Subject: six-axis bench robot for our catalogue

We sell bench automation to small workshops, labs and colleges. We need a six-axis collaborative robot arm with a two-finger gripper and a wrist camera, for people who load machines and test products while standing beside it. We expect to sell 2,000 a year. It is a premium product: accuracy and life come before price.

It must carry 3 kg at the tool face, gripper and camera included. With the gripper pointing straight down, it must reach the bench 450 mm from its own axis. It should repeat within ±0.1 mm. The first three axes need 150°/s and the wrist axes 300°/s. Each axis should turn 300° each way, the elbow 140°, and the last one endlessly with a plain tool. The gripper should open 75 mm, press with 200 N, and hold both flat and round parts. The whole must weigh under 14 kg and stand within a 200 mm circle.

When power is cut, the work may sink 30 mm at most and must stay gripped. ISO 10218-1 applies. It works indoors at 0 to 50 °C, with dust and the odd splash.

It must fit benches with M6 holes on a 25 mm grid, and also stands with four M6 holes on a 110 mm circle and two opposite 5 mm pins on that circle, midway between holes. The tool face is ISO 9409-1-50-4-M6, with an eight-pin M8 socket giving 24 V, 0.5 A. Our control box supplies 48 V (100 W in a typical program) and RS-485 through one cable; its stop circuit cuts that supply. It also has a 24 V, 2 A tool output with RS-485, cut by the same circuit. The camera is 42 × 42 × 23 mm, with two M3 threads 20 mm apart in its back, and has its own USB cable. We want to exchange one joint without rewiring the others.

We turn, mill and assemble ourselves, and have regular suppliers for forging, sheet metal, extrusion, casting, plastics, rubber, electronics, heat treatment and finishing.

The designer's answer:

**What the shoulder has to hold**

The worst static case is the arm stretched out level. I set the links at 243.65 and 213.25 mm, with 85.35 mm from the first wrist axis to the last, and 81.9 mm along that to the tool face. With the wrist turned for its longest lever, √(85.35² + 81.9²) = 118 mm, the tool face lies 575 mm from the shoulder axis, and the payload alone asks 3 × 9.81 × 0.575 = 17 N m. The arm's own weight asks more than that. I estimate 38 to 41 N m in all at the shoulder, about 20 at the elbow and up to 7 at wrist 1.

Motors in the base, with belts to the joints, would lighten the arm. But the belts would have to pass joints that turn most of a turn each way, and one failed joint would mean opening the whole arm. I put a motor, reducer, brake and electronics into every joint, as a module.

The reducer decides the accuracy. A planetary gear with 5 arcminutes of play would let the tool face move 0.8 mm at 575 mm, four times the 0.2 mm that ±0.1 spans. Strain wave gears have practically no play, and at about 100:1 they suit small, fast motors. An 18-bit encoder on the output resolves 2π × 575 / 262,144 = 0.014 mm at the tool face.

**One joint, three sizes**

One size throughout would be simplest to stock. But the large gear and motor weigh 900 g and the small ones 325 g, so three large wrist joints add 1.7 kg at about half a metre. That is some 8.5 N m more at the shoulder, where I have about 3 to spare. So there are three sizes: large for base and shoulder, medium for the elbow, small for the wrist.

A motor in 50 °C air gives 87% of its rated torque. After seal drag and 70% gear efficiency, the large joint has (0.76 × 0.873 − 0.034) × 101 × 0.7 = 44 N m. The same sum gives 21.3 N m at the elbow and 7.6 at the wrist. By these estimates every joint covers its load, but shoulder, elbow and wrist 1 have only about a tenth in hand, or less. Peaks of 56, 28 and 12 N m are for acceleration.

A crossed roller bearing at each gear carries the tilting load. The rotor shaft runs in two ball bearings and is hollow. A thin tube, fixed to the output, passes through it with the wires inside and the output encoder's ring on its far end.

**Joining links that can't be reached from behind**

Between a large housing and the piece that it turns on there is a gap of 7.5 mm. The flange plate takes 3, so an M4 × 12 bolt can't be put in afterwards. Bolts outside the housing's circle would make every joint wider. Instead I start ten M4 bolts in the port, pass the flange's keyholes over their heads, turn it 12° and tighten with a thin open spanner through the gap. A dog-point screw enters a notch in the spigot, so the face can't turn back. I estimate that friction holds 145 N m on the large face, still to be tested. A slit PTFE ring and a rubber band close the gap.

The upper arm is a 66 mm tube with a 3 mm wall. Even 117 N m, the most at which the shoulder's brake slips, gives only about 20 MPa in its narrow neck, 54 mm outside and 48 inside, so I choose the diameter for stiffness.

**When the power goes**

A friction brake that clamps the rotor needs a strong magnet to open it. I use a small solenoid instead: without power its spring drives a 3 mm pin between the arms of a star wheel. A stop that sudden would shock the gear, so the wheel sits between two dry facings under a 100 N spring. It slips at 2 × 0.35 × 100 × 0.012 = 0.84 N m, or 85 N m at the joint. With tolerances I expect 59 to 117 N m, above the load at the low end.

The price is free travel. If the pin first lands on an arm of the four-armed wheel, the large joint can turn 90° / 101 = 0.89° before it catches. Over shoulder, elbow and wrist 1, with the gripper stretched out, that adds up to about 23 mm at the fingertips, and the wheels may slip further as they catch. At 59 N m against 41, the shoulder's brake slips 41 / (59 − 41) = 2.3 times its own free travel of 11 mm, so 25 mm more. On stored charge, the drives must short the motor windings until the pins have caught, so that the arm gathers little speed and the wheels hardly slip.

Two switches in series feed each brake. A controller and a separate monitor can each turn off motor and brake.

**The gripper**

Sliding jaws would each need 42.5 mm of travel plus a carriage, which makes a body some 125 mm wide. Swinging parallelogram fingers open 85 mm from a 75 mm body, and can fold round a cylinder. A motor turns an M6 × 1 screw; its nut pulls a double rack that turns both fingers. For 235 N at a pad, each gear sector of 22.5 mm radius takes 235 × 57 / 22.5 = 595 N, so the screw takes 1.2 kN. At a friction of 0.1 that asks about 0.57 N m of a motor allowed 0.65 for a moment. The thread's lead angle of 3.4° is below its friction angle of 5.7°, so the grip stays without power. A caught hand would stay caught too, so the screw needs a release worked by hand.

A spring keeps each finger on a stop, with its pad parallel. Work that meets the inner link folds the finger. So does a hard grip low on the fingertips, below the point where the lines of outer bar and inner link cross, and work could drop. On pads of 37.5 mm that would take in the lowest 4 mm when nearly shut, 12 mm when wide open and 14 mm when about 60 mm open. So the pads are only 22.5 mm long and sit at the fingertips' outer end, above that point at every opening. Fingertips 15 mm longer would have room for the full pads, but would strike the shoulder's housing when wrist 1 folds back. Work that bears on the bare metal below the pads can still fold the finger, and users must know that.

**Wires inside, cables outside**

Supply and bus run from board to board through the joints' centres. A capsule slip ring in the last joint makes it endless and feeds the 24 V socket, limited to 0.6 A. Camera and gripper cables are 3.8 and 4.5 mm across. Side by side they need 8.3 mm, and the wrist's tube has a 6.5 mm bore. They run outside, in long loops between straps. A cabled tool therefore can't turn endlessly.

**Making and mending it**

The T-shaped housings number 12,000 a year in three sizes. Milling them from solid wastes most of the block, so they are gravity die cast in A356. A sand core forms the side port's throat and the pockets round the motor; the bearing, gear and port seats are machined afterwards. Tubes, flanges and base are round, and are turned from 6061. Caps are moulded in PP. Gears, motors, bearings, encoders, seals and solenoids are bought.

The bench grid and the 110 mm circle don't agree, so the base has the circle and a separate plate adapts it to the grid.

Each module is built and tested on the bench with its wires tied in. The arm then goes together from the base up: bolts, twist, key screw, rings, plugs, caps. To exchange a joint, the outer cables leave their holds, the caps and rings come off, the plugs part, and its two faces are loosened and twist open. The outer cables go on last.

**Against the email**

- Payload 3 kg: not shown yet. The torque estimates pass, but with less than a tenth in hand, so the loads have to be worked out again from weighed parts, and the motors' heating under full load is to be tested. Gripper and camera leave 1.8 kg between the pads.
- Reach: met, about 540 mm at bench level with the gripper down.
- Repeatability and speeds: to be tested. For 150 and 300°/s the rotors must run at 2,525 rpm in the large joints and 5,050 in the wrist.
- Travel: met by the joints, ±360°, elbow ±160°, last axis endless with a plain tool. Limits are in software, without hard stops, so ISO 10218-1 asks that they be safety-rated. The output encoder can't tell one turn from the next; how the count survives a power cut must be settled before release. With the outer cables on it is missed: far out in the ranges they bend to about 15 mm radius, tighter than is usual, and programs that go there every cycle will shorten their life. The loops must grow until the cables keep their rated radius over the 300° asked; the length and way of each, clear of the arm, have to be worked out.
- Gripper: met, 85 mm; 235 N by calculation. Round parts to be tested.
- Mass and footprint: met, 12.5 kg and 164 mm.
- Power cut: missed. Free travel of 23 mm is inside the limit, but the brakes' slip as they catch adds 25 mm or more, even from standstill. It has to be worked out and tested how much speed the arm still gathers with the windings shorted and, if that is too much, how many more arms the star wheel can have before the pin no longer enters at speed. The screw keeps the grip.
- ISO 10218-1: missed while the gripper has no hand release. A way for a key to its screw has to be worked out: motor and encoder close the lower end, and above the palm a key could hardly turn between nearly shut fingers. The pads' 235 N is also more than the 140 N that ISO/TS 15066 allows on a trapped hand, so a way to keep the grip weak until no finger fits between pad and work is needed too. The rest is to be tested.
- Dust and splashes: to be tested.
- 0 to 50 °C: motor torque is worked out for 50 °C; cold starts are to be tested.
- Bench, stand, tool face, socket and camera: met. The plate's four M6 screws sit 75 mm from its centre, three steps of the grid. The base has four holes for M6 screws and two 5 mm pin holes on the 110 mm circle, the tool face four M6 threads on 50 mm. The socket gives 0.6 A against 0.5, and two M3 screws 20 mm apart hold the camera.
- 48 V, RS-485 and one cable to the arm: met. 100 W is to be tested. The gripper has a cable of its own to the box's tool output, and the camera has its USB cable.
- Exchange of one joint: met, at plugs.
- Life: not shown. I need the hours and duty that you expect, to work out the lives of gears, bearings and cables.
- Cost: not costed. Six full modules are the dear way to build an arm, and I accept that for a premium product.

The model below doesn't have a cure for the brakes' slip, a hand release or the longer cable loops yet. Please don't release it before these three are put right and the other open points above are settled.

design.py (build123d, millimetres) builds the pieces and their assembly, and ends with product, the parts list, where each made piece names the folder of its shop programs. Its other words: bodies: what moves as one, the first standing still; joins: how the copies of a body hold; joints: a tree, each at 0 in the pose drawn; stops: copies that meet at the end of a range; loops: pins that close a linkage; couples: gears, screws, belts and cables; springs: their two ends; order: each copy with the way it comes from, and how far; show: about six seconds of the product at work; stands: false if it is held, hung or bolted down; mounted: what a wall, door or bench holds; yearly: how many are made in a year; spec: the ratings, loads, sizes and flows of such a product; drives: what moves each axis; tools: tool points with their payload; harnesses: wires and cables with their ends, holds and runs, cut to length; tolerances: datums, sizes and fits that matter, by piece. Part 1 of 4:

FILE: design.py
"""Six-axis collaborative arm for 3 kg, with a two-finger gripper and a wrist camera."""
import functools
import math

from build123d import *


# ---------------------------------------------------------------- axes and pose
SHOULDER_HEIGHT, UPPER_ARM, FOREARM = 151.9, 243.65, 213.25
WRIST_OFFSET, TOOL_LENGTH = 112.35, 81.9
BASE_TURN = 4
POSE = (-19, 27, -97, 27, 96, -102)  # each housing against its output flange
RATIO, GEAR_EFFICIENCY, LIP_DRAG = 100, 0.7, 0.03  # drag of a seal: N for each mm of its lip
HOTTEST_AIR, RATED_AIR, HOTTEST_WINDING = 50, 25, 130
WARM_SHARE = math.sqrt((HOTTEST_WINDING - HOTTEST_AIR) / (HOTTEST_WINDING - RATED_AIR))  # of a motor's torque, in the hottest air
SUPPLY_VOLTS, TOOL_VOLTS = 48, 24
ZERO = (-180, 90, 180, -90, 0, 0)  # the same angles at the controller's zero
TWO_TURNS = [[zero - pose - 360, zero - pose + 360] for zero, pose in zip(ZERO, POSE)]
ELBOW_FOLD = 160  # to either side of straight, 2.5 short of where the first wrist housing meets the shoulder
ELBOW_RANGE = [-180 - POSE[2] - ELBOW_FOLD, -180 - POSE[2] + ELBOW_FOLD]

# ---------------------------------------------------------------- metric threads
PITCH = {2: 0.4, 2.5: 0.45, 3: 0.5, 4: 0.7, 5: 0.8, 6: 1, 8: 1.25}
CLEAR = {2: 2.4, 2.5: 2.9, 3: 3.4, 4: 4.5, 5: 5.5, 6: 6.6}
CAP_HEAD = {2: (3.8, 1.5), 2.5: (4.5, 2), 3: (5.5, 2.5), 4: (7, 3), 5: (8.5, 4), 6: (10, 5)}  # head, key
COUNTERBORE = {2.5: 5, 3: 6, 4: 8, 6: 11}
RUN_OUT = 3  # pitches of core hole under a blind thread
EDGE, PIN_EDGE, STATOR_EDGE = 0.4, 0.3, 0.6  # lead-in chamfers
SEAL_LEAD, SEAL_LEAD_ANGLE = 0.6, 30  # depth and slope of the lead-in for a seal's rubber rim
SLIP, SPIGOT_PLAY, PRESS = 0.04, 0.12, 0.03  # play of a pilot and of a twist-lock spigot, interference of a press fit

# ---------------------------------------------------------------- sizes that all joints share
SPIGOT_H, PILOT_DEPTH, FLANGE_SCREW_SEAT, PILOT_RIM = 6, 7, 1.5, 1.5
FACE_WASHER = {3: (6, 0.6), 4: (8, 0.8)}  # captive on each face bolt: ISO 10644, small series
KEY_SCREW, KEY_SCREW_L, KEY_SCREW_Z, DOG_D, DOG_L, KEYWAY = 5, 10, 4, 3.5, 2.5, 3.6  # ISO 4028: its dog point keys each spigot to its port
RUBBER_T, RUBBER_STRETCH, RUBBER_UNDER, SLIDE_T, SLIDE_SLIT, RING_PLAY = 1.2, 0.021, 1.5, 1, 1.5, 0.15
SEAL_W, SEAL_SECTION, LIP_T, WAVE_GAP, WAVE_T = 3, 3, 1.3, 0.7, 0.9
RACE_GAP = 0.08
CUP_BORE, CUP_BOSS_H, CUP_NOSE_D, CUP_NOSE_H, FLEX_WALL, HUB_THREAD = 12, 2, 49.5, 7, 0.5, 8.5
CABLE_TUBE_WALL, CABLE_TUBE_Z, STEM_STEP, STEM_BEARING_SEAT = 1, 1 - SPIGOT_H, 0.25, 3.5
ORING_CORD, ORING_GROOVE, ORING_DEPTH = 1, 1.3, 0.8
BLEND, SLEEVE_T, LEAD_NOTCH, PLATE_PILOT, PLATE_SEAT = 5, 3.5, 10, 2.5, 3
SHIM_T, CLUTCH_GAP, CLUTCH_FREE, CLUTCH_WAVES, CLUTCH_T = 0.5, 1.8, 5, 3, 0.8
DRIVE_PLATE_T, FACING_T, STAR_T, STAR_ARMS, STAR_ARM_W = 0.8, 0.5, 1.5, 4, 4
SHAFT_FLATS, FLAT_DEPTH, FLAT_START, DRIVE_PLATE_PLAY = 3, 0.5, 0.3, 0.1
DISC_HUB, DISC_HUB_WALL, DISC_T, DISC_TRACK = 3, 2, 0.6, 2
POST_ANGLES, PLATE_SCREW_ANGLES, BRAKE_ANGLE, HEAD_ANGLE, READER_ANGLE = (60, 180, 300), (80, 200, 280), 120, 240, 60
POCKET_SPANS = ((95, 135), (146, 186), (214, 266))  # cored pockets round the stator, with ribs between
LONG_POST, MID_POST, SHORT_POST, POST_STUD, POST_AF = 13, 7, 5, 5, 5
MOUNT_L, MOUNT_W, MOUNT_H, MOUNT_T, MOUNT_BRIDGE, MOUNT_ANGLE, MOUNT_THREAD = 7, 12, 4, 1.2, 2.5, -45, 6  # tie mount on each output flange
BOARD_T, BOARD_HOLE, COVER_T, COVER_ARM = 1.6, 3.2, 2, 7
CAP_WALL, CAP_EDGE, CAP_CROWN, CAP_LIP, CAP_LIP_H, CAP_BOSS, CAP_BOSS_H, CAP_RECESS, CAP_FLOOR, CAP_ROUND = 2, 4, 0.6, 0.8, 3, 9.4, 7.4, 6.2, 2.5, 0.7
GASKET_T, GASKET_SEAT, GASKET_GAP, GASKET_W = 3, 2, 0.85, 3  # foam, squeezed by a third in the cap's rebate
SOLENOID_D, SOLENOID_H, SOLENOID_FEET, SOLENOID_FOOT_H, BRAKE_PIN, BRAKE_STROKE = 10, 17, ((4, 8), (4, -8)), 4.7, 3, 4
HEAD_FOOT_H, HEAD_SCREWS, HEAD_PINS, HEAD_SOCKET, HEAD_WAYS = 2, 5.5, -3, (2.2, 6.8, 2.2), 5
READER_W, READER_H, READER_GAP, OUTPUT_RING_T, OUTPUT_RING_W, RING_SCREW_Z, RING_SCREW_ANGLE = 3.6, 1.2, 0.5, 4.6, 5, 2.8, 245
LINER_L, LINER_WALL, LINER_COLLAR = 3, 0.6, 1
COVER_HOLE, COVER_SCREWS, COVER_FLANGE_T = 9.2, 8.5, 1  # for the cable guide, or the last axis's slip ring
GUIDE_BORE, GUIDE_MOUTH, GUIDE_TONGUE, GUIDE_ANGLES = 5.6, 7.6, (1.5, 3.5, 5), {"power": 150, "bus": 30}
SLIP_RING_D, SLIP_RING_L, SLIP_RING_SHAFT, SLIP_RING_STUB, SLEEVE_D = 5.9, 12, 3.2, 4, 7
POWER_NETS, BUS_NETS, MOTOR_NETS = [f"+{SUPPLY_VOLTS}V", "GND"], ["RS485_A", "RS485_B"], ["PHASE_U", "PHASE_V", "PHASE_W"]
FUSED_NETS, ELBOW_FUSE, WRIST_FUSE, SLIP_RING_FUSE = [POWER_NETS[0] + "_FUSE", "GND"], 3, 2, 1


def polar(r, angle):
    return r * math.cos(math.radians(angle)), r * math.sin(math.radians(angle))


class Sizes:
    def __init__(self, **sizes):
        vars(self).update(sizes)


def joint_size(**sizes):
    """One size of joint. Heights count from the output face toward the cap; the side port points along +x."""
    j = Sizes(**sizes)
    j.plate_d = j.ring - 2 * RUBBER_T
    j.rubber_bore, j.rubber_grip = round(j.plate_d - min(j.plate_d * RUBBER_STRETCH, RUBBER_UNDER), 1), j.plate_t - 2 * RING_PLAY
    if j.cup:  # flat cup gear: the circular spline lies on the housing and the flexspline carries the output
        j.cross_z, j.flex_z = j.hub_t, j.hub_t + j.cross_w
        j.seat = j.flex_z + j.cup
        j.ratio, j.cam_z, j.gear_screw_z, j.hub_screw_z = -RATIO, j.seat - j.spline_w - 1, j.cross_z + CUP_NOSE_H, -SPIGOT_H
    else:  # hat gear: the flexspline's brim lies on the housing and the circular spline carries the output
        j.cross_z = j.hub_t + j.spline_w
        j.flex_z = j.cross_z + 0.5 + j.cross_w
        j.seat = j.flex_z + j.brim
        j.ratio, j.cam_z, j.gear_screw_z, j.hub_screw_z = RATIO + 1, j.hub_t + 0.5, j.cross_z + 0.5, FLANGE_SCREW_SEAT
    j.front_z = j.seat + SEAL_W + LIP_T + WAVE_GAP
    j.floor = j.front_z + j.bearing_w
    j.stack_z = j.floor - j.sink + 1 + j.winding
    j.deck = j.stack_z + j.stack + PLATE_SEAT
    j.trough = j.winding + 1 - PLATE_SEAT
    j.brake_z = j.deck + j.bearing_w
    j.plate_top = j.brake_z + 1
    j.flats_z = j.brake_z + FLAT_START
    j.star_z = j.flats_z + DRIVE_PLATE_T + FACING_T
    j.spring_z = j.star_z + STAR_T + FACING_T + DRIVE_PLATE_T
    j.clip_z = j.spring_z + CLUTCH_GAP + SHIM_T
    j.disc_z = j.brake_z + 8.1
    j.shaft_top = j.disc_z + DISC_HUB
    j.stem_z = j.shaft_top - STEM_BEARING_SEAT
    j.board_z = j.plate_top + LONG_POST
    j.cover_z = j.board_z + BOARD_T + j.cover_post
    j.boss_z = j.cover_z + COVER_T + SHORT_POST
    j.top = j.boss_z + CAP_BOSS_H
    j.stem, j.tube = j.stem_bearing[0], j.stem_bearing[0] + 2 * STEM_STEP
    j.cam_bore, j.tip_d, j.shaft_bore = j.journal - 1, j.journal - 2, j.stem_bearing[1] - 1.5
    j.seal_drag = sum(LIP_DRAG * math.pi * d * d / 2000 for d in (j.journal, 0 if j.cup else j.tip_d))
    j.rated = math.floor(10 * min((j.motor_nm * WARM_SHARE - j.seal_drag) * abs(j.ratio) * GEAR_EFFICIENCY, j.gear_nm)) / 10
    j.star_r = j.pin_r + 1.3
    j.head_r = j.star_r + 4
    j.flat_x = j.stator / 2 + 2.5
    j.board_r = j.post_r + 3.9
    j.reader_r = j.stem / 2 + 3.4
    j.tie_posts = [(j.flat_x - 2.7, j.tie_y)] if j.port_tie else []
    j.rim_plane = Plane(Pos(0, 0, j.rim) * Rot(0, -j.slope, 0))
    j.port_place = Location(Plane((j.port, 0, j.out), (0, 0, 1), (1, 0, 0)))
    # Headers of the drive board: a row along the flat, and the rest round the cover plate.
    row = lambda y: (j.flat_x - j.plug_inset, y, -90)
    rim = lambda angle: (*polar(j.cover_d / 2 + 7.5, angle), angle - 90)
    j.plugs = {"centre power": Sizes(series=j.series, nets=POWER_NETS, at=rim(210)), "centre bus": Sizes(series="PH", nets=BUS_NETS, at=rim(271)),
               "port power": Sizes(series=j.series, nets=POWER_NETS, at=row(j.plug_row[1])), "port bus": Sizes(series="PH", nets=BUS_NETS, at=row(j.plug_row[2])),
               "motor": Sizes(series=j.series, nets=MOTOR_NETS, at=row(j.plug_row[0])), "brake": Sizes(series="PicoBlade", nets=[POWER_NETS[0], "BRAKE"], at=rim(155)),
               "thermistor": Sizes(series="ZH", nets=["WINDING", "GND"], at=row(j.plug_row[3]))}
    if j.fused:
        j.plugs[j.fused].nets, j.plugs[j.fused].series = FUSED_NETS, "EH"  # a series of its own, so that the inlet can't be plugged in past the fuse
    return j


LARGE = joint_size(
    name="Large", d=88, out=65.85, port=54, port_d=86, ring=87, gap=7.5, rim=95, slope=20.5, lean=2.5, post_r=35.8,
    inner=82, plate_t=3, pilot=64, bolt=4, bolts=10, bolt_pcd=74, bolt_l=12, keyhole=8.6, twist=12,
    gear="high-torque hat unit 17", gear_d=80, gear_pcd=74, gear_screw=3, gear_screws=12, gear_screw_l=25, race=63, cross_w=17, brim=3, cup=0,
    hub_t=8, hub_d=60, hub_pcd=54, hub_screw=3, hub_screws=12, hub_screw_l=20, spline_w=6.5, teeth_d=43.2, orings=(46, 66),
    stator=60, stack=16, winding=4, sink=3, air_gap_d=42, magnet_bore=33, bearing=6804, journal=20, bearing_d=32, bearing_w=7, race_d=23.8,
    wave_bore=26.5, waves=4, wave_free=1.8, wave_n=120,
    stem_bearing=(10, 15, 4), clip_t=1.2, clip_groove=19, shim_d=28, facing_d=27, clutch_n=100, pin_r=27, disc=36, cover_post=LONG_POST, cover_d=42,
    series="VH", plug_inset=5.2, plug_row=(-9.5, 1.7, 10, 16.5), tie_y=14, fused=None, port_tie=True, mount_r=18,
    motor_nm=0.76, motor_amps=4.5, gear_nm=51, peak=56, speed=180, gear_grams=630, motor_grams=270)
MEDIUM = joint_size(
    name="Medium", d=76, out=50, port=46, port_d=74, ring=75, gap=6, rim=74, slope=22, lean=2.5, post_r=29.8,
    inner=70, plate_t=2.5, pilot=54, bolt=3, bolts=8, bolt_pcd=64, bolt_l=10, keyhole=6.8, twist=12,
    gear="flat cup unit 17", gear_d=62, gear_pcd=56, gear_screw=3, gear_screws=10, gear_screw_l=25, race=40, cross_w=13.5, cup=13,
    hub_t=3, hub_d=38, hub_pcd=27, hub_screw=5, hub_screws=8, hub_screw_l=16, spline_w=6.5, teeth_d=43.2, orings=(46, 15),
    stator=50, stack=12, winding=4, sink=3, air_gap_d=35, magnet_bore=26, bearing=6803, journal=17, bearing_d=26, bearing_w=5, race_d=19.9,
    wave_bore=21.5, waves=3, wave_free=1.6, wave_n=47,
    stem_bearing=(9, 14, 4.5), clip_t=1, clip_groove=16.2, shim_d=24, facing_d=22.5, clutch_n=60, pin_r=22, disc=30, cover_post=MID_POST, cover_d=35,
    series="XH", plug_inset=3.4, plug_row=(-8.75, 1.25, 9.25, 15.5), tie_y=14, fused="port power", port_tie=False, mount_r=20.5,
    motor_nm=0.365, motor_amps=2.2, gear_nm=27, peak=28, speed=180, gear_grams=460, motor_grams=150)
SMALL = joint_size(
    name="Small", d=63.5, out=45.35, port=40, port_d=62, ring=63, gap=6, rim=74.5, slope=10, lean=1.5, post_r=24.4,
    inner=58, plate_t=2.5, pilot=44, bolt=3, bolts=8, bolt_pcd=52, bolt_l=10, keyhole=6.8, twist=14,
    gear="hat unit 11", gear_d=58, gear_pcd=52, gear_screw=2.5, gear_screws=6, gear_screw_l=16, race=43, cross_w=10, brim=2, cup=0,
    hub_t=6.5, hub_d=40, hub_pcd=35, hub_screw=2.5, hub_screws=6, hub_screw_l=16, spline_w=5, teeth_d=27.9, orings=(29, 45),
    stator=40, stack=12, winding=3, sink=3, air_gap_d=28, magnet_bore=17, bearing=6802, journal=15, bearing_d=24, bearing_w=5, race_d=17.9,
    wave_bore=19.5, waves=3, wave_free=1.6, wave_n=62,
    stem_bearing=(8, 12, 3.5), clip_t=1, clip_groove=14.3, shim_d=21, facing_d=20.5, clutch_n=24, pin_r=18, disc=24, cover_post=MID_POST, cover_d=27,
    series="XH", plug_inset=3.4, plug_row=(-8.75, 1.25, 9.25, 15.5), tie_y=12, fused="centre power", port_tie=False, mount_r=12,
    motor_nm=0.145, motor_amps=1.8, gear_nm=8.9, peak=12, speed=360, gear_grams=235, motor_grams=90)

# ---------------------------------------------------------------- base and links
PLATE_D, PLATE_T, PLATE_PCD = 164, 10, 150
BASE_D, BASE_FOOT, BASE_NECK, BASE_PCD, BASE_SCALLOP, BASE_BOLT_SEAT, BASE_LIP = 128, 24, 4, 110, 13, 21, 28
BASE_H, BASE_BLEND = SHOULDER_HEIGHT - LARGE.out, 15
BASE_HOLLOW, BASE_HOLLOW_H, BASE_THROAT, EARTH_R, BASE_PLUG_Z = 92, 36, 74, 41, 38
BASE_DOWEL, BASE_DOWEL_L, BASE_DOWEL_ANGLES = 5, 12, (135, 315)
GLAND_ANGLE, GLAND_Z, GLAND_SEAT, GLAND_THREAD, GLAND_SPOT, ROBOT_CABLE = 45, 14, 62, 16, 24, 8
UPPER_TUBE = Sizes(d=66, wall=3, ends=(LARGE, MEDIUM), flares=(11, 5), length=UPPER_ARM - LARGE.port - MEDIUM.port)
CORNER_OUT = 40
CORNER_IN = LARGE.port + LARGE.out - MEDIUM.out + SMALL.out + SMALL.port - WRIST_OFFSET
CORNER_ROOM = ((0, 25, 25), (0.5, 25, 25.5), (3.5, 26.5, 28), (4, 25.5, 28.5), (3.5, 24, 26), (0.5, 20.5, 21), (0, 20, 20))  # outward shift and half-axes
FOREARM_TUBE = Sizes(d=54, wall=3, ends=(SMALL, SMALL), flares=(5, 5), length=FOREARM - CORNER_OUT - SMALL.port)
TUBE_LAND, NECK_WALL, FLARE_BLEND, FLARE_ROUND = 3, 3, 8, 2
TOOL_D, TOOL_PCD, TOOL_RECESS, TOOL_RECESS_H, TOOL_DOWEL, TOOL_THREAD_L = 63, 50, 31.5, 6.2, 6, 8  # ISO 9409-1-50-4-M6
TOOL_H = TOOL_LENGTH - SMALL.out
TOOL_BOARD_D, TOOL_BOARD_SEAT, TOOL_BOARD_SCREWS, TOOL_RELIEF, TOOL_FLOOR = 43, 12.5, 18, 30, 9.5
SOCKET_Z, SOCKET_FLAT, SOCKET_POCKET = 20, 28, 14  # M8 x 1 panel socket, eight pins

# ---------------------------------------------------------------- gripper; heights count from the body's foot
GRIPPER_D, COUPLING_H, COUPLING_SKIRT, COUPLING_SPIGOT, COUPLING_POCKET, COUPLING_FLOOR, COUPLING_SEAT = 75, 11, 3, 1.5, 34, 2.5, 4.5
INDEX_AT, INDEX_D, INDEX_IN, INDEX_OUT = (-33.2, 0), 3, 7, 5  # the pin that lets the body on one way only
CONTACT_PEGS, CONTACT_PEG_L = ((-4, 1.5), (4, 2)), 1.2  # place and diameter: unlike, so that the block fits one way only
OUTLET_ANGLE, OUTLET_Z, OUTLET_SEAT, OUTLET_SPOT, OUTLET_THREAD, OUTLET_THREAD_L = -20, 5.3, 37, 10.6, 8, 5
BODY_TOP_D, BODY_SHOULDER, BODY_ROUND, BODY_H = 73, 36, 2, 73.5
BODY_BORE, BODY_BORE_H, POCKET_FLOOR, POCKET_L = 57.5, 31, 34.5, 60
BODY_SCREWS, BODY_SCREW_SEAT = [(x, y) for y in (-27.7, 27.7) for x in (-18, 18)], 33.5
HEAD_T, HEAD_SLOPE, PALM_W, PALM_T, PALM_SCREWS, PALM_SCREW_SEAT = 29, 41, 38, 12.5, (26, 20.6), 10
HOOD_T, HOOD_BEND, HOOD_FLAT, HOOD_WING = 1, 1, 37.6, 14.4
LAMP_Z, LAMP_D, LAMP_L = 7, 3, 9
KNUCKLE_PIVOT, LINK_PIVOT = Vector(30.6, 54.9), Vector(12.7, 61.4)
KNUCKLE_ARM, BAR_ARM = Vector(31.5, 0), Vector(6.1, 43)
LINK_ARM = KNUCKLE_ARM + BAR_ARM
FINGER_ARM = KNUCKLE_PIVOT - LINK_PIVOT
EYE_R, BAR_R, LEVER_T, FORK_GAP, BAR_W, BAR_ROUND, FINGER_FORK = 5.5, 6, 12, 12.3, 27, 1.5, 9.5
PIVOT_PIN, BUSH_D, STUB_L, GRIP_TRAVEL, BAR_FOLD = 4, 6, 12, 46.2, 12
KNUCKLE_WAIST, BAR_HEEL, BAR_THROAT = (20, -44.2, -40), (-15.5, 7, 3), (-13, 23, -12.5)  # centre and radius of each arc; a negative one is hollow
FORK_RELIEF, HEEL_LAND = 0.6, 14  # from there on, the floor of the outer bar's fork is its stop on the knuckle
LINK_W, LINK_GAP, LINK_BOW, LINK_FORK, LINK_ARCH, NOSE_DEPTH = 39, 29.4, 1.5, 32.5, 7, 11.5
LINK_SHOULDER, LINK_WAIST, LINK_WAIST_W, LINK_NOSE, LINK_BLEND = 30, 38.5, 22, 49, 10
FINGER_NECK, FINGER_BOW, FINGER_SHOULDER, FINGER_EYE_T = 11, 2.3, 6.8, 8
DRUM_R, DRUM_GAP, MILL_R = 8.4, 0.4, 3.1  # each knuckle's hub is a drum that shuts the gear case between sill and hood
SILL_Z = KNUCKLE_PIVOT.Y - DRUM_R - DRUM_GAP
MODULE, PRESSURE_ANGLE, SECTOR_TEETH, SECTOR_T, SECTOR_HUB, SECTOR_DOWEL, BACKLASH = 1, 20, 45, 8, 5, 8, 0.1
SECTOR_R = MODULE * SECTOR_TEETH / 2
RACK_TEETH, RACK_L, RACK_GUIDE, RACK_PLAY, NUT_D, NUT_FLANGE, NUT_FLANGE_T = 6, 18, (22, 12), 0.08, 9, 10.5, 1.5
RACK_X, RACK_STROKE = KNUCKLE_PIVOT.X - SECTOR_R, SECTOR_R * math.radians(GRIP_TRAVEL)
RACK_Z = KNUCKLE_PIVOT.Y + RACK_STROKE / 2
SCREW_D, SCREW_TOP, SCREW_RELIEF, SCREW_NOSE, MAGNET_D, MAGNET_H, MAGNET_Z = 6, 72.5, (4.7, 2), 9, 6, 2.5, 7
THRUST = Sizes(bore=7, d=19, w=10, race_d=12.4, z=22.5, shoulder=10, lip=16)  # double-row angular contact bearing 30/7
HOLDER_D, HOLDER_FLANGE, HOLDER_FLANGE_Z, HOLDER_LIP_T, HOLDER_SCREWS = 22.6, 32, 26.5, 1.5, 13
GRIPPER_MOTOR, GRIPPER_STACK_Z = Sizes(stator=50, stack=10, winding=4, air_gap_d=35, magnet_bore=26, motor_nm=0.31, motor_grams=130), 15.5  # wound for 24 V
GRIPPER_BOARD_Z, EAR_R, EAR_W, EAR_ANGLES = 3.4, 31.5, 7, (30, 150, 270)
OPENING, PAD_T, PAD_L, TIP_W, TIP_END_W, TIP_T, TIP_TAIL_T = 85, 1.5, 22.5, 22, 14, 12, 5
TIP_Z, TIP_STEP_Z, TIP_TAPER_Z, TIP_END_Z, TIP_SCREW_Z, TIP_SCREW_SEAT = 112, 127, 142, 156, (116, 123), 3.5  # the pads start above where the lines of outer bar and inner link cross
PAD_X = OPENING / 2 + PAD_T
COIL_R, SPRING_WIRE, SPRING_L, SPRING_LEGS, LEG_SLANTS, ANCHOR_AT, ANCHOR_D = 2.9, 0.7, 7, (15, 11), (30, 37), (9, 1.65), 2
SPRING_FLOOR, SPRING_ROOM, LEG_GROOVE, LEG_FLOOR = FINGER_EYE_T - LEVER_T / 2, 12, 3, 2.5
SPRING_Z = SPRING_FLOOR + 0.3
CAMERA_W, CAMERA_H, CAMERA_R, CAMERA_Y, CAMERA_SCREWS, BRACKET_T, BRACKET_W, BRACKET_BACK = 42, 23, 6, 45, 20, 8, 48, 20
BRACKET_SEAT, CAMERA_SCREW_SEAT = 2.5, 4.5
CAMERA_SEAM_Z, CAMERA_SEAM, CAMERA_BEVEL, VENT_L, VENT_W, VENT_DEPTH, VENT_Z = 14, 0.5, (1.5, 8), 24, 1.5, 1, (5, 9.5)
LOCK_SCREWS, LOCK_SEAT, LOCK_THREAD = 18, 7, 4  # USB3 Vision screw lock of the camera's socket, M2
CAMERA_CABLE, GRIPPER_CABLE = OUTER_CABLES = 3.8, 4.5
STRAP_T, STRAP_PITCH, STRAP_EYE_T, STRAP_EYE_L = 1.5, 6, 1.2, 10
FOREARM_STRAP = Sizes(d=FOREARM_TUBE.d, w=30, z=92, angle=-72, slant=30, sense=1, stretch=0.05)
UPPER_STRAP = Sizes(d=UPPER_TUBE.d, w=20, z=36, angle=172, slant=-10, sense=-1, stretch=0.05)
SADDLE = Sizes(d=LARGE.d, w=25, z=35, angle=86, slant=40, sense=1, stretch=0)  # on the back of the first housing
CABLE_TIE_W, CABLE_TIE_T, CABLE_TIE_Z, CABLE_TIE_ANGLE, CABLE_TIE_SLANT, STAND_OFF, STAND_OFF_D = 4.8, 1.2, 2.9, 22, -45, 10, 4  # holds both cables to the gripper

# ---------------------------------------------------------------- headers of the tool board and the gripper board
TOOL_SOCKET_PINS = {"ANALOG_2": "white", "ANALOG_3": "brown", "INPUT_1": "green", "INPUT_0": "yellow", f"+{TOOL_VOLTS}V_TOOL": "grey", "OUTPUT_1": "pink", "OUTPUT_0": "blue", "GND": "red"}
TOOL_PLUGS = {"power": Sizes(series="XH", nets=POWER_NETS, at=(-1.5, 3.25, 0)), "socket": Sizes(series="ZH", nets=list(TOOL_SOCKET_PINS), at=(0, -5.5, 0)),
              "bus": Sizes(series="PH", nets=BUS_NETS, at=(5.25, 3.25, 90))}
GRIPPER_PLUGS = {"motor": Sizes(series="Nano-Fit", nets=MOTOR_NETS, at=(-2, -11.25, 0))}
PLUG_PEG_D, PLUG_PEG_X, PLUG_PEGS = 1.7, 7.18, 5  # Molex Nano-Fit 105313

UP = (Align.CENTER, Align.CENTER, Align.MIN)
DOWN = (Align.CENTER, Align.CENTER, Align.MAX)
FLIP = Rot(180, 0, 0)


# ================================================================ features that many pieces share
def circle_of(pcd, count):
    """Points of a bolt circle that straddles the x axis."""
    return [polar(pcd / 2, (k + 0.5) * 360 / count) for k in range(count)]


def at_height(points, z):
    return [(x, y, z) for x, y in points]


def heading(v):
    return math.degrees(math.atan2(v.Y, v.X))


def half_section(points):
    """The (r, z) outline of a round piece, to be revolved about z."""
    with BuildSketch(Plane.XZ) as section:
        with BuildLine():
            Polyline(*points, close=True)
        make_face()
    return section.sketch


def chamfered(points):
    """An (r, z) outline in which each corner given as (r, z, size) is broken by that size."""
    out = []
    for k, p in enumerate(points):
        if len(p) == 2:
            out.append(p)
            continue
        for q in (points[k - 1], points[(k + 1) % len(points)]):
            share = p[2] / math.dist(p[:2], q[:2])
            out.append((p[0] + (q[0] - p[0]) * share, p[1] + (q[1] - p[1]) * share))
    return out


def circles(piece, *wanted):
    """The round edges at these (diameter, height)."""
    return [edge for edge in piece.edges().filter_by(GeomType.CIRCLE) if any(math.dist((2 * edge.radius, edge.arc_center.Z), at) < 0.01 for at in wanted)]


def bore(d, depth):
    Cylinder(d / 2, depth, align=DOWN, mode=Mode.SUBTRACT)


def tapped(d, depth):
    bore(d, depth)
    bore(d - PITCH[d], depth + RUN_OUT * PITCH[d])


def reamed(d, depth):
    bore(d, depth)
    bore(round(d - 0.2, 1), depth + 0.6)


def lead_in(d, depth=EDGE, slope=45):
    Cone(d / 2, d / 2 + depth * math.tan(math.radians(slope)), depth, align=DOWN, mode=Mode.SUBTRACT)


def pivot_hole(d, thickness):
    """Through a piece that lies evenly about z = 0, with a lead-in at each end."""
    Hole(d / 2)
    with Locations(Pos(0, 0, thickness / 2), Pos(0, 0, -thickness / 2) * FLIP):
        lead_in(d, PIN_EDGE)


def bolt_reach(j):
    """Length of a face bolt under its washer."""
    return j.bolt_l - FACE_WASHER[j.bolt][1]


def bolt_thread(j):
    return bolt_reach(j) - j.plate_t + 1.2


def key_place(r):
    """On the key screw's axis, at this radius of a twist-lock face, looking outward."""
    return Pos(r, 0, -KEY_SCREW_Z) * Rot(0, 90, 0)


def port_threads(j):
    """For the face bolts and the key screw."""
    with Locations(*circle_of(j.bolt_pcd, j.bolts)):
        tapped(j.bolt, bolt_thread(j))
    with Locations(key_place(j.pilot / 2 - 0.5)):
        Cylinder(KEY_SCREW / 2, j.pilot / 4 + BLEND, align=UP, mode=Mode.SUBTRACT)


def keyway(j):
    """Notch in the spigot for the key screw's dog point."""
    with BuildSketch(Plane.XY.offset(-SPIGOT_H)) as notch:
        with Locations((j.pilot / 2, 0)):
            SlotCenterToCenter(2 * DOG_L, KEYWAY)
    return notch.sketch


KEYWAY_H = SPIGOT_H - KEY_SCREW_Z + KEY_SCREW / 2


def keyholes(j):
    """Twist-lock slots: a bolt's head passes the round end and its shank stops in the narrow one."""
    with BuildSketch() as slots:
        for k in range(j.bolts):
            start = (k + 0.5) * 360 / j.bolts
            with BuildLine(mode=Mode.PRIVATE):
                path = CenterArc((0, 0), j.bolt_pcd / 2, start, j.twist)
            SlotArc(path, CLEAR[j.bolt])
            with Locations(polar(j.bolt_pcd / 2, start + j.twist)):
                Circle(j.keyhole / 2)
    return slots.sketch


def flange_rim(j):
    """Spigot, bolt plate and neck of a twist-lock face."""
    spigot = (j.pilot - SPIGOT_PLAY) / 2
    return [(spigot, -SPIGOT_H, EDGE), (spigot, 0), (j.plate_d / 2, 0, 0.2), (j.plate_d / 2, j.plate_t), (j.pilot / 2, j.plate_t)]


# ================================================================ joint: made pieces
@functools.cache
def housing_skin(j, stock=0.0):
    """Barrel and side port with their blend; stock lengthens the three machined ends."""
    with BuildPart() as skin:
        with Locations((0, 0, j.gap - stock)):
            Cylinder(j.d / 2, j.top + BLEND, rotation=(0, 0, 180), align=UP)
        with Locations(j.port_place * Pos(0, 0, stock)):
            Cylinder(j.port_d / 2, j.port + stock, align=DOWN)
        fillet(skin.edges().filter_by(GeomType.BSPLINE), BLEND)
        split(bisect_by=j.rim_plane.offset(stock), keep=Keep.BOTTOM)
    return skin.part


def housing_bores(j):
    """(diameter, from, to) of the coaxial bores, from the output end to the cap."""
    steps = [(j.gear_d, j.seat), (j.journal + 2 * SEAL_SECTION, j.seat + SEAL_W), (j.journal + 3, j.front_z - WAVE_GAP), (j.bearing_d, j.floor),
             (j.stator - 2, j.stack_z), (j.stator + 0.05, j.deck - PLATE_SEAT), (j.stator + 2, j.deck), (j.inner, j.top)]
    return [(d, low, high) for (d, high), low in zip(steps, [0] + [z for _, z in steps])]


def housing_hollows(j):
    """What stays as cored: the port's throat, the notch for the motor leads, the pockets between the ribs and the trough for the lower end turns."""
    sleeve = j.stator / 2 + SLEEVE_T
    pocket_w = j.inner / 2 - sleeve
    with BuildPart() as hollows:
        with Locations(j.port_place):
            Cylinder(j.pilot / 2 - 1, j.port - 5, align=DOWN)
        split(bisect_by=Plane.XY.offset(j.deck + 1.5))
        with Locations(j.port_place):
            Cylinder(j.pilot / 2 - 1, j.port - sleeve, align=DOWN)
        Cylinder(j.d / 2 - 0.5, j.floor, align=UP, rotation=(0, 0, 180), mode=Mode.SUBTRACT)
        with Locations((sleeve - 2, 0, j.stack_z + j.stack - 1)):
            Box(10, LEAD_NOTCH, j.winding + 6, align=UP)
        with BuildSketch(Plane.XY.offset(j.floor + 1)):
            for start, end in POCKET_SPANS:
                middle = sleeve + pocket_w / 2 - 0.3
                inset = math.degrees(pocket_w / 2 / middle)
                with BuildLine(mode=Mode.PRIVATE):
                    path = CenterArc((0, 0), middle, start + inset, end - start - 2 * inset)
                SlotArc(path, pocket_w)
        extrude(amount=j.deck - j.floor + 0.2)
        fillet(hollows.edges().filter_by_position(Axis.Z, j.floor + 0.99, j.floor + 1.01).filter_by(GeomType.CIRCLE), 2)
        if j.sink:
            inside, outside, low = j.air_gap_d / 2 - 0.2, j.stator / 2 - 1.2, j.floor - j.sink
            revolve(Rot(0, 0, 200) * half_section(chamfered([(inside, low, 0.8), (outside, low, 0.8), (outside, j.floor + 1.5), (inside, j.floor + 1.5)])), Axis.Z)
    return hollows.part


def plate_screws(j):
    return [polar(j.post_r, angle) for angle in PLATE_SCREW_ANGLES]


def posts(j):
    return [polar(j.post_r, angle) for angle in POST_ANGLES]


GEAR_THREAD, PLATE_THREAD = 6.5, 9


def make_housing(j):
    hollows = housing_hollows(j)
    with BuildPart() as housing:
        add(housing_skin(j))
        for d, low, high in housing_bores(j):
            with Locations((0, 0, high)):
                bore(d, high - low)
        add(hollows, mode=Mode.SUBTRACT)
        with Locations(j.port_place):
            bore(j.pilot, PILOT_DEPTH)
            port_threads(j)
        with Locations(*[Pos(x, y, j.seat) * FLIP for x, y in circle_of(j.gear_pcd, j.gear_screws)]):
            tapped(j.gear_screw, GEAR_THREAD)
        with Locations(*at_height(plate_screws(j), j.deck)):
            tapped(3, PLATE_THREAD)
        for mouth, d in ((j.port_place, j.pilot), (Pos(0, 0, j.gap) * FLIP, j.gear_d), (Pos(0, 0, j.floor), j.bearing_d), (Pos(0, 0, j.deck), j.stator + 2)):
            with Locations(mouth):
                lead_in(d)
        with Locations((0, 0, j.deck - PLATE_SEAT)):
            lead_in(j.stator + 0.05, STATOR_EDGE)
        with Locations(Pos(0, 0, j.seat) * FLIP):
            lead_in(j.journal + 2 * SEAL_SECTION, SEAL_LEAD, SEAL_LEAD_ANGLE)
    return housing.part


def output_flange_profile(j):
    seal, seat, top = j.tip_d / 2 + SEAL_SECTION, j.stem / 2, j.hub_t + PILOT_RIM
    way = j.tube / 2 - CABLE_TUBE_WALL
    mouth = [(seat, j.hub_t, 0.3)] if j.cup else [(seal, j.hub_t, EDGE), (seal, j.hub_t - SEAL_W), (seat, j.hub_t - SEAL_W, 0.3)]
    return chamfered([(way, -SPIGOT_H, 0.5), *flange_rim(j), (j.pilot / 2, top, 0.2), (j.hub_d / 2, top, 0.3), (j.hub_d / 2, j.hub_t), *mouth, (seat, CABLE_TUBE_Z), (way, CABLE_TUBE_Z)])


def mount_place(j):
    return Rot(0, 0, MOUNT_ANGLE) * Pos(j.mount_r, 0, -SPIGOT_H) * FLIP


def make_output_flange(j):
    with BuildPart() as flange:
        revolve(half_section(output_flange_profile(j)), Axis.Z)
        extrude(keyholes(j), j.plate_t, mode=Mode.SUBTRACT)
        extrude(keyway(j), KEYWAY_H, mode=Mode.SUBTRACT)
        with Locations(mount_place(j)):
            tapped(3, MOUNT_THREAD)
        with Locations(*at_height(circle_of(j.hub_pcd, j.hub_screws), j.hub_t)):
            bore(CLEAR[j.hub_screw], SPIGOT_H + j.hub_t)
        if not j.cup:
            with Locations(*at_height(circle_of(j.hub_pcd, j.hub_screws), j.hub_screw_z)):
                bore(COUNTERBORE[j.hub_screw], SPIGOT_H + j.hub_screw_z)
    return flange.part


def cable_tube_profile(j):
    """Its foot is pressed into the output flange; its stem runs in a bearing in the rotor shaft and carries the output encoder's ring."""
    r, foot, stem = j.tube / 2, (j.stem + PRESS) / 2, (j.stem - 0.01) / 2
    low, high, top = j.hub_t + 0.5 - (0 if j.cup else SEAL_W), j.stem_z - 1.5, j.cover_z - 0.5
    return chamfered([(r - CABLE_TUBE_WALL, CABLE_TUBE_Z), (foot, CABLE_TUBE_Z, 0.3), (foot, low), (r, low), (r, high), (stem, high), (stem, top, 0.3), (r - CABLE_TUBE_WALL, top)])


def make_cable_tube(j):
    with BuildPart() as tube:
        revolve(half_section(cable_tube_profile(j)), Axis.Z)
    return tube.part


def cable_bush_profile(j):
    seat = j.tube / 2 - CABLE_TUBE_WALL - 0.05
    way, collar = seat - LINER_WALL, j.tube / 2 - 0.1
    return chamfered([(way, -LINER_L), (seat, -LINER_L, 0.2), (seat, 0), (collar, 0), (collar, LINER_COLLAR), (way, LINER_COLLAR, 0.6)])


def make_cable_bush(j):
    """Lines the mouth of the cable tube in the output flange."""
    with BuildPart() as bush:
        revolve(half_section(cable_bush_profile(j)), Axis.Z)
    return bush.part


def cover_flange():
    with BuildSketch() as flange:
        SlotCenterToCenter(2 * COVER_SCREWS, 5)
        Circle(6.5)
        with PolarLocations(COVER_SCREWS, 2):
            Circle(CLEAR[2] / 2, mode=Mode.SUBTRACT)
    return flange.sketch


def guide_funnel():
    with BuildPart() as funnel:
        with Locations((0, 0, -COVER_T)):
            Cone(GUIDE_BORE / 2, GUIDE_MOUTH / 2, COVER_T + COVER_FLANGE_T, align=UP)
    return funnel.part


def make_cable_guide():
    """Its funnel keeps the wires off the turning tube's end; each pair is tied to a tongue."""
    (thick, wide, high), funnel = GUIDE_TONGUE, guide_funnel()
    with BuildPart() as guide:
        extrude(cover_flange(), COVER_FLANGE_T)
        Cone(COVER_HOLE / 2 - 0.3, COVER_HOLE / 2 - 0.15, COVER_T, align=DOWN)
        with BuildSketch(Plane.XY.offset(COVER_FLANGE_T)):
            with Locations(*[Rot(0, 0, angle) * Pos((GUIDE_MOUTH + thick) / 2 + 0.05, 0) for angle in GUIDE_ANGLES.values()]):
                RectangleRounded(thick, wide, 0.5)
        extrude(amount=high, taper=1)
        add(funnel, mode=Mode.SUBTRACT)
    return guide.part


def shaft_steps(j):
    """(diameter, from, to) of each step, from the gear to the brake."""
    steps = {"seal land": (j.tip_d, j.cam_z), "cam seat": (j.cam_bore + PRESS, j.cam_z + j.spline_w + 0.5), "front journal": (j.journal + 0.01, j.floor),
             "front shoulder": (j.journal + 2.8, max(j.stack_z - 1.2, j.floor + 0.4)), "collar": (j.magnet_bore + 2, j.stack_z), "magnet seat": (j.magnet_bore - SLIP, j.stack_z + j.stack),
             "rear shoulder": (min(j.journal + 2.8, j.magnet_bore - 0.6), j.deck), "rear journal": (j.journal + 0.01, j.shaft_top)}
    lows = [j.hub_t - SEAL_W + 0.5] + [z for _, z in steps.values()]
    return {name: (d, low, high) for (name, (d, high)), low in zip(steps.items(), lows) if not (j.cup and name == "seal land")}


def ground_steps(j):
    return {name: sizes for name, sizes in shaft_steps(j).items() if not name.endswith(("shoulder", "collar"))}


def shaft_profile(j, stock=0.0):
    points, seat = [], (j.stem_bearing[1] - 0.01) / 2 - stock
    for name, (d, low, high) in shaft_steps(j).items():
        r = d / 2 + (stock if name in ground_steps(j) else 0)
        points += [(r, low, 0.25) if high <= j.floor else (r, low), (r, high, 0.3) if high == j.shaft_top else (r, high)]
    return chamfered([(j.shaft_bore / 2, points[0][1]), *points, (seat, j.shaft_top, 0.3), (seat, j.stem_z), (j.shaft_bore / 2, j.stem_z)])


def flatted(j, play=0.0):
    """Section of the shaft's rear end: its flats turn the brake's drive plates and seat the encoder's set screw."""
    with BuildSketch() as section:
        RegularPolygon(j.journal / 2 - FLAT_DEPTH + play, SHAFT_FLATS, major_radius=False, rotation=180 / SHAFT_FLATS)
    return section.sketch


def make_rotor_shaft(j):
    flats = flatted(j)
    with BuildPart() as shaft:
        revolve(half_section(shaft_profile(j)), Axis.Z)
        with BuildSketch(Plane.XY.offset(j.flats_z)):
            Circle(j.journal / 2 + 1)
            add(flats, mode=Mode.SUBTRACT)
        extrude(amount=j.shaft_top - j.flats_z, mode=Mode.SUBTRACT)
        with BuildSketch(Plane.XY.offset(j.clip_z - 0.1)):  # groove for a DIN 471 circlip
            Circle(j.journal)
            Circle(j.clip_groove / 2, mode=Mode.SUBTRACT)
        extrude(amount=j.clip_t + 0.1, mode=Mode.SUBTRACT)
    return shaft.part


def bearing_plate_profile(j):
    pilot, r, top = j.stator / 2 + 1 - SLIP / 2, j.inner / 2 - 0.5, j.bearing_w + 1
    return chamfered([(j.stator / 2 - 0.8, 0), (j.stator / 2 - 0.8, -PLATE_PILOT), (pilot, -PLATE_PILOT, EDGE), (pilot, 0), (r, 0, 0.3), (r, top),
                      (j.bearing_d / 2 - 1.2, top), (j.bearing_d / 2 - 1.2, j.bearing_w), (j.bearing_d / 2, j.bearing_w), (j.bearing_d / 2, 0, EDGE)])


def brake_place(j):
    return Rot(0, 0, BRAKE_ANGLE) * Pos(j.pin_r, 0, 0)


def solenoid_screws(j):
    return [tuple((brake_place(j) * Pos(*foot)).position)[:2] for foot in SOLENOID_FEET]


def head_screws(j):
    return [tuple((Rot(0, 0, HEAD_ANGLE) * Pos(j.head_r, y)).position)[:2] for y in (-HEAD_SCREWS, HEAD_SCREWS)]


def make_bearing_plate(j):
    top = j.bearing_w + 1
    with BuildPart() as plate:
        revolve(half_section(bearing_plate_profile(j)), Axis.Z)
        with BuildSketch():  # trough for the upper end turns
            Circle(j.stator / 2 - 0.8)
            Circle(j.air_gap_d / 2 - 0.2, mode=Mode.SUBTRACT)
        extrude(amount=j.trough, mode=Mode.SUBTRACT)
        with BuildSketch(Plane.XY.offset(top)):  # cable way and notch for the motor leads
            with Locations((j.flat_x + j.d / 2, 0)):
                Rectangle(j.d, j.d)
            with Locations((j.flat_x, 0)):
                Circle(LEAD_NOTCH / 2)
        extrude(amount=-top - PLATE_PILOT, mode=Mode.SUBTRACT)
        for points, d in ((plate_screws(j), CLEAR[3]), (posts(j) + j.tie_posts, 3), (solenoid_screws(j) + head_screws(j), 2)):
            with Locations(*at_height(points, top)):
                bore(d, top + PLATE_PILOT)
        with Locations(Pos(0, 0, top) * brake_place(j)):  # steadies the tip of the brake pin
            bore(BRAKE_PIN + 0.3, 2)
    return plate.part


def make_star_wheel(j):
    hub = j.journal / 2 + 3.5
    with BuildPart() as wheel:
        with BuildSketch() as outline:
            with PolarLocations(j.star_r / 2 + 1, STAR_ARMS):
                Rectangle(j.star_r, STAR_ARM_W)
            Circle(j.star_r, mode=Mode.INTERSECT)
            Circle(hub)
            fillet([v for v in outline.vertices() if math.hypot(v.X, v.Y) < hub + 0.1], 2)
            fillet([v for v in outline.vertices() if math.hypot(v.X, v.Y) > j.star_r - 0.1], 0.8)
            Circle(j.journal / 2 + 0.15, mode=Mode.SUBTRACT)
        extrude(amount=STAR_T)
    return wheel.part


def make_drive_plate(j):
    flats = flatted(j, DRIVE_PLATE_PLAY)
    with BuildSketch() as hole:
        Circle(j.journal / 2 + DRIVE_PLATE_PLAY)
        add(flats, mode=Mode.INTERSECT)
    with BuildPart() as plate:
        Cylinder(j.facing_d / 2 + 0.25, DRIVE_PLATE_T, align=UP)
        extrude(hole.sketch, DRIVE_PLATE_T, mode=Mode.SUBTRACT)
    return plate.part


def make_drive_board(j):
    with BuildPart() as board:
        with BuildSketch():
            Circle(j.board_r)
            with Locations((j.flat_x + j.d / 2, 0)):
                Rectangle(j.d, j.d, mode=Mode.SUBTRACT)
            with Locations(brake_place(j) * Pos(10, 0)):
                SlotCenterToCenter(20, SOLENOID_D + 1.5, mode=Mode.SUBTRACT)
            Circle(j.stem / 2 + 0.8, mode=Mode.SUBTRACT)
            with Locations(*posts(j)):
                Circle(BOARD_HOLE / 2, mode=Mode.SUBTRACT)
        extrude(amount=BOARD_T)
    return board.part


def make_cover_plate(j):
    with BuildPart() as cover:
        with BuildSketch() as outline:
            Circle(j.cover_d / 2, mode=Mode.ADD)
            with PolarLocations(j.post_r / 2, len(POST_ANGLES), POST_ANGLES[0]):
                SlotCenterToCenter(j.post_r, COVER_ARM)
            fillet([v for v in outline.vertices() if math.hypot(v.X, v.Y) < j.cover_d / 2 + 0.1 and abs(v.Y) > 0.1], 3)
            Circle(COVER_HOLE / 2, mode=Mode.SUBTRACT)
            with Locations(*posts(j)):
                Circle(CLEAR[3] / 2, mode=Mode.SUBTRACT)
            with PolarLocations(COVER_SCREWS, 2):  # M2
                Circle(1, mode=Mode.SUBTRACT)
        extrude(amount=COVER_T)
    return cover.part


def cap_dome(j, wall=0.0):
    """The cap's drafted wall, rounded edge and crown; with wall, the room inside."""
    low = j.rim - j.d / 2 * math.tan(math.radians(j.slope)) - 1
    r, top = j.d / 2 - wall, j.top - wall
    with BuildPart() as dome:
        with BuildSketch(Plane.YZ) as section:
            with BuildLine():
                Polyline((0, top), (0, low), (r, low), (r - j.lean, top - CAP_CROWN))
                TangentArc((0, top), (r - j.lean, top - CAP_CROWN), tangent=(1, 0))
            make_face()
            fillet(section.vertices().sort_by(Axis.Y)[-2], CAP_EDGE - wall)
        revolve(axis=Axis.Z)
    return dome.part


def cap_notches(j, width, z):
    """Drafted notches from the three screws out through the cap's edge."""
    with BuildPart() as notch:
        for rise, draft in ((0, 0), (CAP_BOSS_H, 0.4)):
            with BuildSketch(Plane.XY.offset(z + rise)):
                SlotCenterPoint((j.post_r + CAP_BOSS, 0), (j.post_r, 0), width + draft)
        loft()
    return [Rot(0, 0, angle) * notch.part for angle in POST_ANGLES]


def cap_outside(j):
    """The cap as a solid, before the slanted cut: dome, beaded lip and the notches of its screws."""
    dome, floor = cap_dome(j), j.boss_z + CAP_FLOOR
    notches = cap_notches(j, CAP_RECESS, floor)
    low = dome.bounding_box().min.Z
    with BuildPart() as cap:
        with Locations((0, 0, low)):
            Cone(j.d / 2 + CAP_LIP, j.d / 2 + CAP_LIP - 0.01 * (j.top - low), j.top - low, align=UP)
        split(bisect_by=j.rim_plane.offset(GASKET_GAP + CAP_LIP_H), keep=Keep.BOTTOM)
        fillet(cap.edges().filter_by(GeomType.ELLIPSE), CAP_ROUND)
        add(dome)
        add(notches, mode=Mode.SUBTRACT)
        fillet([edge for edge in cap.edges(Select.NEW) if edge.bounding_box().max.Z > floor + 0.1], CAP_ROUND)
    return cap.part


def cap_room(j):
    """The hollow under the cap, with the gasket's rebate and the screw holes through its bosses."""
    dome, bosses = cap_dome(j, CAP_WALL), cap_notches(j, CAP_BOSS, j.boss_z)
    with BuildPart() as room:
        with Locations((0, 0, dome.bounding_box().min.Z)):
            Cylinder(j.d / 2 - 0.3, j.d, align=UP)
        split(bisect_by=j.rim_plane.offset(GASKET_SEAT), keep=Keep.BOTTOM)
        add(dome)
        add(bosses, mode=Mode.SUBTRACT)
        with Locations(*at_height(posts(j), j.boss_z)):
            Cone(CLEAR[3] / 2 + 0.05, CLEAR[3] / 2, CAP_FLOOR, align=UP)
    return room.part


def make_cap(j):
    outside, room = cap_outside(j), cap_room(j)
    with BuildPart() as cap:
        add(outside)
        add(room, mode=Mode.SUBTRACT)
        split(bisect_by=j.rim_plane.offset(GASKET_GAP), keep=Keep.TOP)
    return cap.part

def make_cap_gasket(j):
    long, short = j.d / 2 / math.cos(math.radians(j.slope)) - 0.7, j.d / 2 - 0.3
    with BuildPart() as gasket:
        with BuildSketch():
            Ellipse(long, short)
            Ellipse(long - GASKET_W, short - GASKET_W, mode=Mode.SUBTRACT)
        extrude(amount=GASKET_T)
    return gasket.part


def make_ring(inside, outside, height):
    with BuildPart() as ring:
        Cylinder(outside / 2, height, align=UP)
        Hole(inside / 2)
    return ring.part


def make_slide_ring(j):
    ring = make_ring(j.plate_d - 2 * SLIDE_T, j.plate_d, j.gap - j.plate_t - RING_PLAY)
    with BuildPart() as slit:
        add(ring)
        with Locations((j.plate_d / 2, 0, 0)):
            Box(6, SLIDE_SLIT, j.gap, align=UP, mode=Mode.SUBTRACT)
    return slit.part


def make_flat_ring(j):
    """Stretched over the flange plate's rim; it bears only lightly on the slide ring."""
    with BuildPart() as ring:
        add(make_ring(j.rubber_bore, j.ring, j.gap - 2 * RING_PLAY))
        with Locations((0, 0, j.rubber_grip)):
            Cylinder(j.plate_d / 2 - 0.1, j.gap, align=UP, mode=Mode.SUBTRACT)
    return ring.part


# ================================================================ base and links
def base_bolts(pcd=BASE_PCD):
    return [polar(pcd / 2, 90 * k) for k in range(4)]


def base_dowels():
    return [polar(BASE_PCD / 2, angle) for angle in BASE_DOWEL_ANGLES]


GLAND_PLACE = Rot(0, 0, GLAND_ANGLE) * Pos(GLAND_SEAT, 0, GLAND_Z) * Rot(0, 90, 0)
BASE_PORT = Pos(0, 0, BASE_H) * Rot(0, 0, GLAND_ANGLE)
EARTH_PLACE = Pos(-EARTH_R, 0, BASE_HOLLOW_H) * FLIP


def make_mounting_plate():
    with BuildPart() as plate:
        Cylinder(PLATE_D / 2, PLATE_T, align=UP)
        chamfer(plate.edges().sort_by(Axis.Z)[-1], EDGE)
        with Locations(*at_height(base_bolts(PLATE_PCD), PLATE_T)):  # M6 screws into the table's 25 grid
            bore(CLEAR[6], PLATE_T)
            bore(COUNTERBORE[6], PLATE_T / 2)
        with Locations(*base_bolts()):
            Hole(3)
        with Locations(*at_height(base_dowels(), PLATE_T)):
            bore(BASE_DOWEL - 0.02, PLATE_T)
    return plate.part


def base_profile():
    neck = LARGE.port_d / 2
    return chamfered([(BASE_HOLLOW / 2, 0, 0.5), (BASE_D / 2, 0, 0.5), (BASE_D / 2, BASE_FOOT), (neck, BASE_H - BASE_NECK), (neck, BASE_H, 0.3), (LARGE.pilot / 2, BASE_H, EDGE),
                      (LARGE.pilot / 2, BASE_H - 14), (BASE_THROAT / 2, BASE_H - 19), (BASE_THROAT / 2, BASE_HOLLOW_H, 0.5), (BASE_HOLLOW / 2, BASE_HOLLOW_H)])


def make_base():
    with BuildPart() as base:
        revolve(half_section(base_profile()), Axis.Z)
        fillet(circles(base, (BASE_D, BASE_FOOT), (LARGE.port_d, BASE_H - BASE_NECK)), BASE_BLEND)
        with BuildSketch(Plane.XY.offset(BASE_LIP)):  # blunts the scallops' feather edges
            with PolarLocations((BASE_PCD + BASE_SCALLOP) / 2, 4):
                SlotCenterToCenter(BASE_SCALLOP, BASE_SCALLOP)
        extrude(amount=BASE_H, mode=Mode.SUBTRACT)
        with Locations(*at_height(base_bolts(), BASE_H)):
            bore(BASE_SCALLOP, BASE_H - BASE_BOLT_SEAT)
            bore(CLEAR[6], BASE_H)
        with Locations(BASE_PORT):
            port_threads(LARGE)
        with Locations(*[Pos(*p) * FLIP for p in base_dowels()]):
            reamed(BASE_DOWEL + 0.05, 7)
        with Locations(EARTH_PLACE):
            tapped(4, 8)
        with Locations(GLAND_PLACE):  # M16 x 1.5 for the cable gland
            Cylinder(GLAND_SPOT / 2, 5, align=UP, mode=Mode.SUBTRACT)
            bore(GLAND_THREAD, 11)
            bore(GLAND_THREAD - 1.5, 22)
    return base.part


def tube_outside(tube):
    def end(j, flare):
        land = j.gap + TUBE_LAND
        return [*flange_rim(j), (j.pilot / 2, j.gap), (j.port_d / 2, j.gap), (j.port_d / 2, land), (tube.d / 2, land + flare)]
    near, far = (end(j, flare) for j, flare in zip(tube.ends, tube.flares))
    return near + [(r, tube.length - z, *edge) for r, z, *edge in reversed(far)]


def tube_waist(tube):
    """The four corners of the two flares."""
    outside = tube_outside(tube)
    return outside[len(outside) // 2 - 2:len(outside) // 2 + 2]


def tube_inside(tube):
    def end(j):
        r, wide, start = j.pilot / 2 - NECK_WALL, tube.d / 2 - tube.wall, j.gap + TUBE_LAND
        return [(r, -SPIGOT_H, 0.5), (r, start), (wide, start + 0.6 * (wide - r))]
    near, far = map(end, tube.ends)
    return near + [(r, tube.length - z, *edge) for r, z, *edge in reversed(far)]


def tube_profile(tube):
    return chamfered(tube_outside(tube) + tube_inside(tube)[::-1])


def make_tube(tube):
    with BuildPart() as link:
        revolve(half_section(tube_profile(tube)), Axis.Z)
        near, *waist, far = [(2 * r, z) for r, z in tube_waist(tube)]
        fillet(circles(link, *waist), FLARE_BLEND)
        fillet(circles(link, near, far), FLARE_ROUND)
        for j, face in zip(tube.ends, (Location(), Pos(0, 0, tube.length) * FLIP)):
            extrude(face * keyholes(j), j.plate_t, mode=Mode.SUBTRACT)
            extrude(face * keyway(j), KEYWAY_H, mode=Mode.SUBTRACT)
    return link.part


CORNER_PORT = Location(Plane((CORNER_OUT, 0, -CORNER_IN), (0, 0, -1), (1, 0, 0)))


def corner_planes():
    """Seven sections through the quarter bend, from the elbow's face to the forearm's."""
    return [Plane((CORNER_OUT * (1 - c), 0, -CORNER_IN * s), (c, 0, s), (-s, 0, c)) for c, s in (polar(1, 15 * k) for k in range(7))]


@functools.cache
def corner_skin():
    with BuildPart() as skin:
        for k, plane in enumerate(corner_planes()):
            with BuildSketch(plane):
                Circle((MEDIUM.port_d + (SMALL.port_d - MEDIUM.port_d) * k / 6) / 2)
        loft()
    return skin.part


@functools.cache
def corner_room():
    with BuildPart() as room:
        for plane, (shift, across, wide) in zip(corner_planes(), CORNER_ROOM):
            with BuildSketch(plane):
                with Locations((-shift, 0)):
                    Ellipse(wide, across, rotation=90)
        loft()
    return room.part


def make_corner():
    with BuildPart() as corner:
        add(corner_skin())
        add(corner_room(), mode=Mode.SUBTRACT)
        for j, face in ((MEDIUM, Location()), (SMALL, CORNER_PORT)):
            with Locations(face):
                bore(j.pilot, PILOT_DEPTH)
                lead_in(j.pilot)
                port_threads(j)
    return corner.part


SOCKET_PLACE = Pos(0, SOCKET_FLAT, -SOCKET_Z) * Rot(-90, 0, 0)
TOOL_PORT = Pos(0, 0, -TOOL_H) * FLIP


def tool_flange_profile():
    return chamfered([(0, -TOOL_FLOOR), (TOOL_RELIEF / 2, -TOOL_FLOOR), (TOOL_RELIEF / 2, -TOOL_BOARD_SEAT), (SMALL.pilot / 2, -TOOL_BOARD_SEAT), (SMALL.pilot / 2, -TOOL_H, EDGE),
                      (TOOL_D / 2, -TOOL_H, EDGE), (TOOL_D / 2, 0, 0.5), (TOOL_RECESS / 2, 0, 0.5), (TOOL_RECESS / 2, -TOOL_RECESS_H), (0, -TOOL_RECESS_H)])


def make_tool_flange():
    """The tool face, ISO 9409-1-50-4-M6, lies on z = 0."""
    with BuildPart() as flange:
        revolve(half_section(tool_flange_profile()), Axis.Z)
        with Locations(*circle_of(TOOL_PCD, 4)):
            tapped(6, TOOL_THREAD_L + 1)
        with Locations((0, TOOL_PCD / 2)):
            reamed(TOOL_DOWEL, TOOL_RECESS_H)
        with Locations(TOOL_PORT):
            port_threads(SMALL)
        with Locations(*[Pos(x, 0, -TOOL_BOARD_SEAT) * FLIP for x in (-TOOL_BOARD_SCREWS, TOOL_BOARD_SCREWS)]):
            tapped(2.5, 5.2)
        with Locations(SOCKET_PLACE):
            Box(TOOL_D, SOCKET_POCKET, 5, align=UP, mode=Mode.SUBTRACT)
            bore(8, 9)
    return flange.part


# ================================================================ gripper: made pieces
OUTLET_PLACE = Rot(0, 0, OUTLET_ANGLE) * Pos(OUTLET_SEAT, 0, OUTLET_Z) * Rot(0, 90, 0)
LAMP_PLACE = Pos(0, GRIPPER_D / 2, LAMP_Z) * Rot(-90, 0, 0)
EARS = [polar(EAR_R, angle) for angle in EAR_ANGLES]


def coupling_profile():
    top, spigot = COUPLING_H + COUPLING_SPIGOT, (BODY_BORE - SLIP) / 2
    return chamfered([(0, 0), ((TOOL_D + SPIGOT_PLAY) / 2, 0), ((TOOL_D + SPIGOT_PLAY) / 2, -COUPLING_SKIRT, EDGE), (GRIPPER_D / 2, -COUPLING_SKIRT, 1), (GRIPPER_D / 2, COUPLING_H, 0.3),
                      (spigot, COUPLING_H), (spigot, top, EDGE), (spigot - 3, top), (spigot - 3, COUPLING_H), (COUPLING_POCKET / 2, COUPLING_H),
                      (COUPLING_POCKET / 2, COUPLING_FLOOR), (0, COUPLING_FLOOR)])
